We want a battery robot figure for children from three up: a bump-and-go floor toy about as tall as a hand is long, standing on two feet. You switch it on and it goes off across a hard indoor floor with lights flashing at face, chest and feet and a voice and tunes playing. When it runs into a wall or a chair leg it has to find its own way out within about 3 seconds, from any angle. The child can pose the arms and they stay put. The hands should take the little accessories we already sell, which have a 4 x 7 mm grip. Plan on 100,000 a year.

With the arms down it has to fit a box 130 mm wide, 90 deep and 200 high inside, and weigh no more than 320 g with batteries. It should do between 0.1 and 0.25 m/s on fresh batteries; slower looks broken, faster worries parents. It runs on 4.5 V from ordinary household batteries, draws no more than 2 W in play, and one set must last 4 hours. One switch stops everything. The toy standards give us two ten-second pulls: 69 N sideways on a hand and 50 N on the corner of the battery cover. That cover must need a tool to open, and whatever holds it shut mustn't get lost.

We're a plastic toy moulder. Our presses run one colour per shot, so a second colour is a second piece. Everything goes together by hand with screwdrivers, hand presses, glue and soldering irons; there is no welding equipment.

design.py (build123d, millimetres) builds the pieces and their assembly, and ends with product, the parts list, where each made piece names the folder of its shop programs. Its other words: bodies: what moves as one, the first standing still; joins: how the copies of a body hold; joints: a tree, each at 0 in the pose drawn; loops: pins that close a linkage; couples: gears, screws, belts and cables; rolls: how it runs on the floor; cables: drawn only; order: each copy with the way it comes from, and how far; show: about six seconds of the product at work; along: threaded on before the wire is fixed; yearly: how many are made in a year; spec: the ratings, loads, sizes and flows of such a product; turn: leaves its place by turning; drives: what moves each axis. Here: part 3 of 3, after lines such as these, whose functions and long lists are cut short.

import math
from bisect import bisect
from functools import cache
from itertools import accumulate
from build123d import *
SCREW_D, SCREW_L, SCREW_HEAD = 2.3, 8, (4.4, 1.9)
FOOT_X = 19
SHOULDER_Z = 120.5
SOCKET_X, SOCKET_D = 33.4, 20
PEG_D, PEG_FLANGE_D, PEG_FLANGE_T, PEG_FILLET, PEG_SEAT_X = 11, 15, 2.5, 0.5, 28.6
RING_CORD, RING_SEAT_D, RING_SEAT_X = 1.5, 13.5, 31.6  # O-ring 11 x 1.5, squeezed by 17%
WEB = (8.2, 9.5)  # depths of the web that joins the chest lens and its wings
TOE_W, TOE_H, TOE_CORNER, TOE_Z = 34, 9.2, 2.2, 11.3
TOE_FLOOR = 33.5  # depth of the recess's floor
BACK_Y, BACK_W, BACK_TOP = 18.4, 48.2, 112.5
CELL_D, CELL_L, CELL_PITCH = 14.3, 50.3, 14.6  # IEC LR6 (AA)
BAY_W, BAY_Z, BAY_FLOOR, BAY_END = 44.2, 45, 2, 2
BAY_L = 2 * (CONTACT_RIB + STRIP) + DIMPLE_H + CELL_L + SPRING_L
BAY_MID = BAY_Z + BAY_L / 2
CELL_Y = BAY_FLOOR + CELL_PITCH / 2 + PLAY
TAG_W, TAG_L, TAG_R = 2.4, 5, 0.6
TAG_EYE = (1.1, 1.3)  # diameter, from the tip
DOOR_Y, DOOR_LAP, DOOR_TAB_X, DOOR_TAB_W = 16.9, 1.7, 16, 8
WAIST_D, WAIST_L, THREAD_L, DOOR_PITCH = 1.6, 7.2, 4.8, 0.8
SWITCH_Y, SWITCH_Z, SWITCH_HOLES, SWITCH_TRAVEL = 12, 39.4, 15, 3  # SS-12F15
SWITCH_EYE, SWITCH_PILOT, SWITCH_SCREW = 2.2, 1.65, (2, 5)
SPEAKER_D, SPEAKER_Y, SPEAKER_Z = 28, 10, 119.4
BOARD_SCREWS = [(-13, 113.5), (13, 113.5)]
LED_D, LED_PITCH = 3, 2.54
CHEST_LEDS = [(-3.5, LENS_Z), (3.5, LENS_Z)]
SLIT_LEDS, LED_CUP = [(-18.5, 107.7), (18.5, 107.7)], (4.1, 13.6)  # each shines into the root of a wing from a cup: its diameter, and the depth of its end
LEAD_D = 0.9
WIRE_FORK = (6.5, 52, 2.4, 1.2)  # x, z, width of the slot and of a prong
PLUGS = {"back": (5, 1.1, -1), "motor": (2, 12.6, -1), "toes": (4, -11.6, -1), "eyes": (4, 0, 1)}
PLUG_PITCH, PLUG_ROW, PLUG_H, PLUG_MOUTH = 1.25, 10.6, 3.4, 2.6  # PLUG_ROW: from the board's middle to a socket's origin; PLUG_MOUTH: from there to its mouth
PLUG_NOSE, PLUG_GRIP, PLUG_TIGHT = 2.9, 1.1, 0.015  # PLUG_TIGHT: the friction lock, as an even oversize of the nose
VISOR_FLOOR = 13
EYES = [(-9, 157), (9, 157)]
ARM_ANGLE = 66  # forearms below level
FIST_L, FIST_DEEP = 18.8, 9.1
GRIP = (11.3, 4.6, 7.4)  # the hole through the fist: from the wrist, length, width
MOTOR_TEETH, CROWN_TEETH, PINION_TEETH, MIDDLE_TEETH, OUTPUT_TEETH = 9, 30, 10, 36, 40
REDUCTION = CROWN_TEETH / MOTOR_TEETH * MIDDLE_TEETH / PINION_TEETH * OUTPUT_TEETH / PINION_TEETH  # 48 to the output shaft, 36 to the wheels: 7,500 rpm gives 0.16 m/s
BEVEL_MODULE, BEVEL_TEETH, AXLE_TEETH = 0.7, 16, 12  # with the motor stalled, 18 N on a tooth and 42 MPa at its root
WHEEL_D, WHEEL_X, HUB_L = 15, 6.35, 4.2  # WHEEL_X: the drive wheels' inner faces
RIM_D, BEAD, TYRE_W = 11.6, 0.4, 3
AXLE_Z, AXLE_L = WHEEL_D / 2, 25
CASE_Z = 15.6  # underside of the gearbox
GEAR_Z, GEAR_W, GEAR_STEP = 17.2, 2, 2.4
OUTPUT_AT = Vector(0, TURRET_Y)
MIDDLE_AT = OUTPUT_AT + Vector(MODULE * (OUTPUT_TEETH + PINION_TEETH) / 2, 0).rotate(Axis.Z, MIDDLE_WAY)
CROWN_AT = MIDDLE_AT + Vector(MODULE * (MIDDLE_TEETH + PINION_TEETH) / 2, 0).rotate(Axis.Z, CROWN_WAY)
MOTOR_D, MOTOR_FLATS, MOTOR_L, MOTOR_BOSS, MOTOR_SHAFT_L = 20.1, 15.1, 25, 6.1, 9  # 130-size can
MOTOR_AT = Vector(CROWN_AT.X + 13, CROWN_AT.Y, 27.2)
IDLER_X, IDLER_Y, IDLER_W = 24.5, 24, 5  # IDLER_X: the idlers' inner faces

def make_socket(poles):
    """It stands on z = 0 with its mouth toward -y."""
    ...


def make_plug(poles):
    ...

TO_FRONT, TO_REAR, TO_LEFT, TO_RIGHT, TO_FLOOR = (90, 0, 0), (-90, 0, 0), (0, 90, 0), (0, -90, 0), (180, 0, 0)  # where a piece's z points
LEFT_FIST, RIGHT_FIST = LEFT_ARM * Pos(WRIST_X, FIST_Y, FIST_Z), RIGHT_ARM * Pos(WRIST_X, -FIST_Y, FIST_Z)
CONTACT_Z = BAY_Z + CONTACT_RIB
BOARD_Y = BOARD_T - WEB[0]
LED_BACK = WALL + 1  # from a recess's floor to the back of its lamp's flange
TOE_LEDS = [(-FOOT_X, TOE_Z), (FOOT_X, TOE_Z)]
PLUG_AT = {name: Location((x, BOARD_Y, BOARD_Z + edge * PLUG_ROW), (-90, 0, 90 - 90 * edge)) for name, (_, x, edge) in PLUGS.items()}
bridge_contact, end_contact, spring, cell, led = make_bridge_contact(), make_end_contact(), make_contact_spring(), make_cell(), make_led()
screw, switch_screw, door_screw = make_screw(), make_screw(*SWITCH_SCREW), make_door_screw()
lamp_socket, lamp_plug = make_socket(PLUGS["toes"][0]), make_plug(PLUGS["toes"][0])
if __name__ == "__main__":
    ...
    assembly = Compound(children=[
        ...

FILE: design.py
        PLUG_AT["motor"] * make_socket(PLUGS["motor"][0]),  # Motor socket-1
        PLUG_AT["motor"] * make_plug(PLUGS["motor"][0]),  # Motor plug-1
        *[PLUG_AT[name] * lamp_socket for name in ("toes", "eyes")],  # Lamp socket
        *[PLUG_AT[name] * lamp_plug for name in ("toes", "eyes")],  # Lamp plug
        *[Location((x, BOARD_Y, z), TO_REAR) * screw for x, z in BOARD_SCREWS],  # Board screw
        *[Location((x, LED_BACK - VISOR_FLOOR, z), TO_FRONT) * led for x, z in EYES],  # Eye lamp
        *[Location((x, -WEB[0], z), (90, 0, 90)) * led for x, z in CHEST_LEDS + SLIT_LEDS],  # Chest lamp
        *[Location((x, LED_BACK - TOE_FLOOR, z), TO_FRONT) * led for x, z in TOE_LEDS],  # Toe lamp
    ])


def made(name, material, finish):
    return {name: {"folder": name.lower().replace(" ", "_"), "material": material, "finish": finish}}


def copies(name, count):
    return [f"{name}-{k + 1}" for k in range(count)]


def put(names, way=None, travel=25):
    return {"put": [names] if isinstance(names, str) else names, **({"from": way, "travel": travel} if way else {})}


def hinge(name, on, at, axis, **more):
    return {"name": name, "type": "hinge", "on": on, "moves": name, "at": list(at), "axis": axis, **more}


def lead(colour, *points):
    spots = [Vector(p) for p in points]
    legs = [(b - a).normalized() for a, b in zip(spots, spots[1:])]
    ways = [(a + b).normalized() for a, b in zip(legs, legs[1:])]
    ways = [(legs[0] * 2 - ways[0]).normalized(), *ways, (legs[-1] * 2 - ways[-1]).normalized()]
    return {"d": LEAD_D, "finish": f"{colour} plastic", "through": [["frame", list(round(p, 2)), list(round(w, 3))] for p, w in zip(spots, ways)]}


def from_plug(name, pole):
    """The first points of the lead in that pole of a plug, counted from 1."""
    x = PLUG_PITCH * (pole - (PLUGS[name][0] + 1) / 2)
    return [(PLUG_AT[name] * Pos(x, -PLUG_MOUTH - PLUG_GRIP - out, PLUG_H / 2)).position for out in (0, 2)]


def loop(x, y, z, radius):
    """A turn of slack in a lead that runs down at x; it steps forward to pass itself."""
    return [(x - radius * (1 - math.cos(t := k * math.pi / 4)), y - 0.15 * k, z - radius * math.sin(t)) for k in range(9)]


def bight(pole):
    """The slack of a lead from the back's plug that turns up again, in front of the cell bay; those of the later poles lie inside."""
    radius = 7.8 - PLUG_PITCH * (pole - 3)
    return [*from_plug("back", pole), *((radius * math.cos(t := k * math.pi / 4) - 6.7, TAG_Y, 79 - radius * math.sin(t)) for k in range(5))]


def speaker_lead(k):
    return lead("green", *bight(4 + k), (-12 + 1.3 * k, TAG_Y, 99), (-8.5 + 1.2 * k, -1.2, 107.5 - k), (-2.5 - 2 * k, 1.5, 111.4 - 2.2 * k), (1.5 - 3 * k, SPEAKER_Y - 3.7, SPEAKER_Z - 8.9))


def toe_lead(s, k):
    """Those of the left foot cross along the front wall."""
    x, lane, (fork, fork_z, *_) = s * FOOT_X + (k - 0.5) * LED_PITCH, k - 0.5, WIRE_FORK
    down = [(-9 + 1.2 * lane, -8.5, 82), (-2.5 + 1.4 * lane, -10, 71), (5.3 + 1.2 * lane, -6.5, 60)] if s > 0 else [(-12 + 1.2 * lane, -5.3, 78), (-7.5 + 1.1 * lane, -4.6, 61)]
    return lead(("yellow", "white")[k == (s > 0)], *from_plug("toes", 3 - s - k), *down, *((s * fork + lane, -4.2, fork_z + step) for step in (2, -2)), (s * 10 + 1.4 * lane, -3.5, 42.5),
                (s * 18 + 1.4 * lane, -10.5, 38.5), (s * 21.5 + lane, -13.6, 29), (s * 22 + lane, -16.5, 22.5), (s * 22 + lane, -23.5, 19.5), (x + s, -25, 14), (x, LED_BACK + 3.5 - TOE_FLOOR, TOE_Z))


def eye_lead(s, k):
    x, lane = s * EYES[1][0] + (k - 0.5) * LED_PITCH, s * 2.2 + 1.4 * (k - 0.5)
    return lead(("yellow", "white")[k == (s > 0)], *from_plug("eyes", 2 + s + k), (lane, -2, 132), (lane, -2, 142), (x - s * 2, -2.5, 152), (x, LED_BACK + 3.5 - VISOR_FLOOR, EYES[1][1]))


def motor_lead(k):
    x, y, z = MOTOR_AT + Vector(MOTOR_L + 2.5, 6.6 - 13.2 * k, 0)
    return lead(("blue", "red")[k], *from_plug("motor", 1 + k), *loop(12.5 - 1.2 * k, -3.8 - 2.3 * k, 79, 7), (9.5 - 1.5 * k, -4 - 1.6 * k, 69), (3 - 1.4 * k, -3.8 - 0.6 * k, 59), (2.8 - 1.2 * k, -1.5 - k, 50),
                (4.6 - 0.6 * k, -1.5 - k, 42), (10, -0.3 - 1.5 * k, 38.4), (22, 3 - 5 * k, 38.5), (x + 2, y - 2 * (1 - k), z + 7), (x, y, z))


LEFT, RIGHT, BEHIND, AHEAD, ABOVE, BELOW = [1, 0, 0], [-1, 0, 0], [0, 1, 0], [0, -1, 0], [0, 0, 1], [0, 0, -1]
WHITE, GREY, BLACK = "white plastic", "#77787c plastic", "black plastic"
MOTOR_NAME, SWITCH_NAME = "small brushed DC motor 130, 6 V, 12500 rpm, knurled shaft", "slide switch SS-12F15, SPDT, 0.5 A 50 V, with screw ears"
TAG_Y, PIN_Y = CELL_Y - CELL_D / 2 - TAG_L + TAG_EYE[1], SWITCH_Y - 7.5
AXLE_AT = OUTPUT_AT + Vector(0, 0, AXLE_Z)
SWING = round(360 * (WHEEL_X + TYRE_W / 2) / (WHEEL_D / 2) * AXLE_TEETH / BEVEL_TEETH)  # what the shaft turns in the turret while a tyre rolls once round it

product = {
    "name": "Bump-and-go toy robot with lights and sound",
    "yearly": 100000,
    "pieces": {
        **{k: v for name in ("Front body", "Rear body", "Battery door", "Head front", "Head rear", "Left arm outer", "Left arm inner", "Right arm outer", "Right arm inner", "Sole")
           for k, v in made(name, "ABS", WHITE).items()},
        **{k: v for name in ("Belt", "Left hip trim", "Right hip trim", "Ear disc", "Knee disc", "Fist outer", "Left fist inner", "Right fist inner") for k, v in made(name, "ABS", GREY).items()},
        **made("Visor", "PS", "#0b6fa8 translucent plastic"), **made("Chest lens", "PS", "#0b56b0 translucent plastic"), **made("Toe lens", "PS", "#0a1cc0 translucent plastic"),
        **{k: v for name in ("Gearbox cover", "Turret", "Turret cover") for k, v in made(name, "acetal (POM)", BLACK).items()},
        **made("Gearbox base", "ABS", BLACK),  # the acetal turret and gears slide on it
        **{k: v for name in ("Motor pinion", "Crown gear", "Middle gear", "Output gear", "Bevel gear", "Bevel pinion") for k, v in made(name, "acetal (POM)", "#efe9d8 plastic").items()},
        **{k: v for name in ("Drive wheel", "Loose wheel", "Idler wheel") for k, v in made(name, "PP", BLACK).items()},
        **made("Tyre", "rubber NR", "black rubber"),
        **{k: v for name in ("Output shaft", "Crown pin", "Middle pin", "Drive axle", "Idler axle") for k, v in made(name, "cold-heading steel C10C", "zinc steel").items()},
        "End contact": {"folder": "end_contact", "material": "steel DC01", "finish": "nickel"},
        "Bridge contact": {"folder": "bridge_contact", "material": "steel DC01", "finish": "nickel"},
        "Contact spring": {"folder": "contact_spring", "material": "spring steel", "finish": "nickel"},
        "Sound board": {"folder": "sound_board", "material": "FR4", "finish": "green"},
        "Motor": {"bought": MOTOR_NAME, "material": "steel", "finish": "zinc steel", "grams": 16.6},
        "Motor shaft": {"bought": MOTOR_NAME, "material": "steel", "finish": "steel", "grams": 0.27},
        "Switch": {"bought": SWITCH_NAME, "material": "steel", "finish": "zinc steel", "grams": 0.9},
        "Switch slider": {"bought": SWITCH_NAME, "material": "pom", "finish": BLACK, "grams": 0.1},
        "Speaker": {"bought": "mylar toy speaker, 28 mm, 32 ohm, 0.5 W", "material": "steel", "finish": "zinc steel", "grams": 5.5},
        "Cell": {"bought": "CELL AA", "grams": 23},
        "Eye lamp": {"bought": "LED 3"}, "Chest lamp": {"bought": "LED 3"}, "Toe lamp": {"bought": "LED 3"},
        **{f"{name} {part}": {"bought": f"PicoBlade {number}, 1.25 mm, {PLUGS[key][0]} poles, 1 A", "material": "PA6", "finish": "#efe9d8 plastic", "grams": round(grams * PLUGS[key][0], 2)}
           for name, key in (("Back", "back"), ("Motor", "motor"), ("Lamp", "toes")) for part, number, grams in (("socket", "socket 53261", 0.04), ("plug", "plug 51021", 0.02))},
        "Friction ring": {"bought": f"ORING {PEG_D}x{RING_CORD}"},
        **{f"{name} screw": {"bought": f"TAPPING {SCREW_D}x{SCREW_L}"} for name in ("Body", "Head", "Arm", "Mounting", "Board", "Sole", "Gearbox", "Turret")},
        "Door screw": {"bought": f"captive tapping screw {SCREW_D} x {WAIST_L + THREAD_L:g}, waisted shank", "material": "steel", "finish": "zinc steel", "grams": 0.43,
                       "threads": [{"male": True, "d": SCREW_D, "pitch": -DOOR_PITCH, "from": [0, 0, -WAIST_L], "to": [0, 0, -WAIST_L - THREAD_L]}]},
        "Switch screw": {"bought": "TAPPING {}x{}".format(*SWITCH_SCREW)},
    },
    "bodies": {
        "frame": ["Front body-1"],
        "left shoulder": ["Left arm outer-1", "Left arm inner-1", "Fist outer-1", "Left fist inner-1", "Arm screw-1", "Friction ring-1"],
        "right shoulder": ["Right arm outer-1", "Right arm inner-1", "Fist outer-2", "Right fist inner-1", "Arm screw-2", "Friction ring-2"],
        "turret": ["Turret-1", "Turret cover-1", *copies("Turret screw", 2)],
        "drive wheel": ["Drive axle-1", "Bevel pinion-1", *copies("Drive wheel", 2), *copies("Tyre", 2)],
        "idlers": ["Idler axle-1", "Idler wheel-1"],
        "loose wheel": ["Loose wheel-1"],
        "output shaft": ["Output shaft-1", "Output gear-1", "Bevel gear-1"],
        "middle gear": ["Middle gear-1"],
        "crown gear": ["Crown gear-1"],
        "motor": ["Motor shaft-1", "Motor pinion-1"],
        "switch": ["Switch slider-1"],
    },
    # Gears, wheels and pins are pressed on knurls, which are drawn plain, and the contacts' barbs bite into their slots
    "joins": [
        *[[name, "Front body-1", "glue"] for name in ("Belt-1", "Left hip trim-1", "Right hip trim-1", *copies("Toe lens", 2), *copies("Toe lamp", 2))],
        *[[name, "Head front-1", "glue"] for name in ("Visor-1", *copies("Eye lamp", 2))],
        ["Left fist inner-1", "Fist outer-1", "glue"], ["Right fist inner-1", "Fist outer-2", "glue"],
        *[[f"{hand} arm inner-1", f"{hand} arm outer-1", "glue"] for hand in ("Left", "Right")],
        ["Speaker-1", "Rear body-1", "glue"],
        *[[name, "Sound board-1", "solder"] for name in (*copies("Chest lamp", 4), "Back socket-1", "Motor socket-1", *copies("Lamp socket", 2))],
        *[[f"{name} plug-{k}", f"{name} socket-{k}", "press"] for name, k in (("Back", 1), ("Motor", 1), ("Lamp", 1), ("Lamp", 2))],
        ["Contact spring-1", "Bridge contact-2", "solder"], ["Contact spring-2", "Bridge contact-1", "solder"], ["Contact spring-3", "End contact-2", "solder"],
        *[[name, "Rear body-1", "press"] for name in copies("End contact", 2) + copies("Bridge contact", 2)],
        ["Motor pinion-1", "Motor shaft-1", "press"], ["Crown pin-1", "Gearbox cover-1", "press"], ["Middle pin-1", "Gearbox cover-1", "press"],
        ["Output gear-1", "Output shaft-1", "press"], ["Bevel gear-1", "Output shaft-1", "press"],
        *[[name, "Drive axle-1", "press"] for name in ("Bevel pinion-1", *copies("Drive wheel", 2))],
        ["Tyre-1", "Drive wheel-1", "press"], ["Tyre-2", "Drive wheel-2", "press"], ["Idler wheel-1", "Idler axle-1", "press"],
    ],
    "joints": [
        # The bevel gears are a differential. While the toy can roll, the turret keeps its heading and the shaft turns the wheels; when it is held up,
        # one tyre slips, the other runs round the shaft, and the turret swings. The turret turns on the shaft and, by the loop below, in the gearbox base.
        # Its angle is counted from the shaft's, which is what turns the wheels: its heading is the sum of the two.
        hinge("output shaft", "frame", AXLE_AT, ABOVE),
        hinge("turret", "output shaft", AXLE_AT, ABOVE),
        hinge("drive wheel", "turret", AXLE_AT, LEFT),
        hinge("idlers", "frame", (0, IDLER_Y, AXLE_Z), LEFT),
        hinge("loose wheel", "frame", (-IDLER_X, IDLER_Y, AXLE_Z), LEFT),
        hinge("middle gear", "frame", MIDDLE_AT + Vector(0, 0, GEAR_Z), ABOVE),
        hinge("crown gear", "frame", CROWN_AT + Vector(0, 0, GEAR_Z), ABOVE),
        hinge("motor", "frame", MOTOR_AT, LEFT),
        hinge("left shoulder", "frame", (SOCKET_X, 0, SHOULDER_Z), LEFT, holds_by=["Friction ring-1", "Front body-1"]),
        hinge("right shoulder", "frame", (-SOCKET_X, 0, SHOULDER_Z), LEFT, holds_by=["Friction ring-2", "Front body-1"]),
        {"name": "switch", "type": "slide", "on": "frame", "moves": "switch", "at": [0, SWITCH_Y, SWITCH_Z], "axis": LEFT, "range": [0, SWITCH_TRAVEL]},
    ],
    "loops": [{"between": ["turret", "frame"], "at": list(OUTPUT_AT + Vector(0, 0, CASE_Z)), "axis": ABOVE}],
    "couples": [
        {"follows": "drive wheel", "drive": "turret", "ratio": BEVEL_TEETH / AXLE_TEETH, "between": ["Bevel pinion-1", "Bevel gear-1"]},
        {"follows": "middle gear", "drive": "output shaft", "ratio": -OUTPUT_TEETH / PINION_TEETH, "between": ["Middle gear-1", "Output gear-1"]},
        {"follows": "crown gear", "drive": "middle gear", "ratio": -MIDDLE_TEETH / PINION_TEETH, "between": ["Crown gear-1", "Middle gear-1"]},
        {"follows": "motor", "drive": "crown gear", "ratio": CROWN_TEETH / MOTOR_TEETH, "between": ["Motor pinion-1", "Crown gear-1"]},
    ],
    # At 4.5 V the motor gives 0.55 mN m at 7,500 rpm and 2.7 at stall; the gears pass 65% of it.
    "drives": [{"joint": "output shaft", "by": ["Motor-1", "Motor shaft-1"], "rated": round(0.55e-3 * 0.65 * REDUCTION, 3), "peak": round(2.7e-3 * 0.65 * REDUCTION, 3),
                "speed": round(7500 * 6 / REDUCTION)}],
    "rolls": {"along": AHEAD, "wheels": [["drive wheel", "Tyre-1"], ["idlers", "Idler wheel-1"], ["loose wheel", "Loose wheel-1"]], "driven_by": "drive wheel"},
    # Three AA cells, 4.5 V, feed two rails; lips in the bay keep a reversed cell off its contact.
    # Motor rail: from the plus contact through pole 1 of the back's plug and a 250 mA resettable fuse to the motor's plug, and back through a MOSFET; a diode lies
    #   across the motor. It takes 0.14 A running, 0.24 A with the tyres spinning, and 0.62 A stalled, which trips the fuse (sure from 0.5 A).
    # Switched rail, 0.16 A at most: through the 0.5 A slide switch, pole 2, a second fuse and a guard diode to the chip. It also holds the MOSFET on, so the switch stops everything.
    # Speaker: a transistor on the chip's sound output, poles 4 and 5. Pole 3 returns to the minus contact.
    # Lamps: four on each of the chip's two flasher outputs, each with its own resistor. Eyes and toes have a plug each; the chest lamps stand on the board. There is no sensor.
    # Leads that cross to the rear body or the chassis have a loop, so that their plugs are reached with the body 40 mm open.
    "cables": [
        lead("red", (CELL_PITCH, TAG_Y, CONTACT_Z), (12.6, -1.8, 43), (8.5, -1.2, 41), (3.5, 1.2, 40.6), (0, PIN_Y, SWITCH_Z)),
        lead("red", *from_plug("back", 1), (6, -1.6, 82), (12.5, -1, 71), *loop(CELL_PITCH, -1, 62, 5), (CELL_PITCH, TAG_Y, CONTACT_Z)),
        lead("orange", *from_plug("back", 2), (2.6, -1.6, 81), *loop(2, -1, 62, 5), (0, -2.4, 50), (-0.3, -2, 42.5), (1.5, 0.8, 39), (3, PIN_Y, SWITCH_Z)),
        lead("black", *bight(3), (-CELL_PITCH, TAG_Y, 2 * BAY_MID - CONTACT_Z)),
        *[route(k) for route in (motor_lead, speaker_lead) for k in (0, 1)],
        *[route(s, k) for route in (eye_lead, toe_lead) for s in (-1, 1) for k in (0, 1)],
    ],
    # The gears and the turret's shoulder are greased. Head, back and chassis get their leads and plugs, and are tried, before they are fitted.
    "order": [
        {"group": "axle", "steps": [put("Drive axle-1"), put("Bevel pinion-1", LEFT), put("Drive wheel-1", LEFT), put("Tyre-1", LEFT), put("Drive wheel-2", RIGHT), put("Tyre-2", RIGHT)]},
        {"group": "turret", "steps": [put("Output shaft-1"), put("Bevel gear-1", BELOW), put("Turret-1", ABOVE), put("Gearbox base-1", ABOVE), put("Output gear-1", ABOVE),
                                      put("@axle", BELOW), put("Turret cover-1", BELOW), put(copies("Turret screw", 2), BELOW)]},
        {"group": "motor", "steps": [put(["Motor-1", "Motor shaft-1"]), put("Motor pinion-1", RIGHT)]},
        {"group": "gearbox", "steps": [put("Gearbox cover-1"), put(["Crown pin-1", "Middle pin-1"], BELOW), put("@motor", BELOW), put("Crown gear-1", BELOW), put("Middle gear-1", BELOW),
                                       put("@turret", BELOW), put(copies("Gearbox screw", 2), BELOW)]},
        {"group": "idlers", "steps": [put("Idler axle-1"), put("Loose wheel-1", LEFT, 65), put("Idler wheel-1", LEFT)]},
        {"group": "chassis", "steps": [put("Sole-1"), put("@idlers", ABOVE), put("@gearbox", ABOVE), put(copies("Mounting screw", 3), ABOVE, 30)]},
        {"group": "head", "steps": [put("Head front-1"), put("Visor-1", AHEAD), put(copies("Eye lamp", 2), BEHIND), put(copies("Ear disc", 2), BEHIND), put("Head rear-1", BEHIND),
                                    put(copies("Head screw", 2), BEHIND, 30)]},
        *[step for k, (hand, inward) in enumerate((("Left", RIGHT), ("Right", LEFT))) for step in (
            {"group": f"{hand} fist", "steps": [put(f"Fist outer-{k + 1}"), put(f"{hand} fist inner-1", inward)]},
            {"group": f"{hand} arm", "steps": [put(f"{hand} arm outer-1"), put(f"@{hand} fist", inward), put(f"{hand} arm inner-1", inward),
                                               put(f"Arm screw-{k + 1}", inward), put(f"Friction ring-{k + 1}", inward)]})],
        {"group": "plus bridge", "steps": [put("Bridge contact-2"), put("Contact spring-1", BELOW)]},
        {"group": "minus bridge", "steps": [put("Bridge contact-1"), put("Contact spring-2", ABOVE)]},
        {"group": "minus end", "steps": [put("End contact-2"), put("Contact spring-3", BELOW)]},
        {"group": "back", "steps": [put("Rear body-1"), *[put(name, BEHIND) for name in ("End contact-1", "@plus bridge", "@minus bridge", "@minus end")],
                                    put(["Switch-1", "Switch slider-1"], AHEAD), put(copies("Switch screw", 2), AHEAD), put("Speaker-1", AHEAD)]},
        {"group": "board", "steps": [put("Sound board-1"), put(["Back socket-1", "Motor socket-1", *copies("Lamp socket", 2)], BEHIND), put(copies("Chest lamp", 4), AHEAD)]},
        put("Front body-1"), put(["Belt-1"], AHEAD), put(["Left hip trim-1", "Right hip trim-1", *copies("Toe lens", 2)], AHEAD),
        put(copies("Toe lamp", 2), BEHIND, 40), put("Chest lens-1", BEHIND), put("@board", BEHIND), put(copies("Board screw", 2), BEHIND),
        put("@head", BEHIND, 45), put("@Left arm", BEHIND, 45), put("@Right arm", BEHIND, 45), put(copies("Knee disc", 2), BEHIND),
        put("Lamp plug-2", ABOVE, 5), put(["Lamp plug-1", "Motor plug-1", "Back plug-1"], BELOW, 5),
        put("@back", BEHIND, 45), put(copies("Body screw", 6), BEHIND, 30),
        put("@chassis", BELOW, 40), put(copies("Sole screw", 4), BELOW),
        *[put(name, BEHIND) for name in copies("Cell", 3)],
        {**put("Battery door-1"), "turn": {"at": [0, BACK_Y, BAY_Z - DOOR_LAP], "axis": LEFT, "angle": -15}, "path": [[0, 1.2, 3.5], [0, 20, 0]]},
        put(copies("Door screw", 2), BEHIND),
    ],
    "show": [
        {"move": {"left shoulder": -ARM_ANGLE, "right shoulder": -ARM_ANGLE}, "seconds": 0.8},
        {"move": {"switch": SWITCH_TRAVEL}, "light": True, "seconds": 0.3},
        {"move": {"output shaft": -1080, "turret": 1080}, "light": True, "seconds": 1.5, "steady": True},
        {"move": {"output shaft": -1440 - SWING, "turret": 1080 + SWING}, "light": True, "seconds": 0.9, "steady": True},
        {"move": {"output shaft": -2160 - SWING, "turret": 1800 + SWING}, "light": True, "seconds": 1, "steady": True},
        {"move": {"left shoulder": -180, "right shoulder": 0}, "light": True, "seconds": 1.5},
    ],
    "spec": {"size": [116, 81, 180], "grams": 260, "volts": 4.5, "watts": 2, "run_hours": 4,
             # The toy standards' ten-second pulls: on the battery door's corner, and sideways on a fist, which gives 14 MPa in the cemented tube of the upper arm
             "loads": [{"on": "Battery door-1", "newtons": 50, "way": BEHIND, "at": [-BAY_W / 2, BACK_Y, BAY_Z + BAY_L]},
                       {"on": "Fist outer-1", "newtons": 69, "way": LEFT, "at": list(round((LEFT_FIST * Pos(GRIP[0], FIST_DEEP, 0)).position, 1))}]},
}
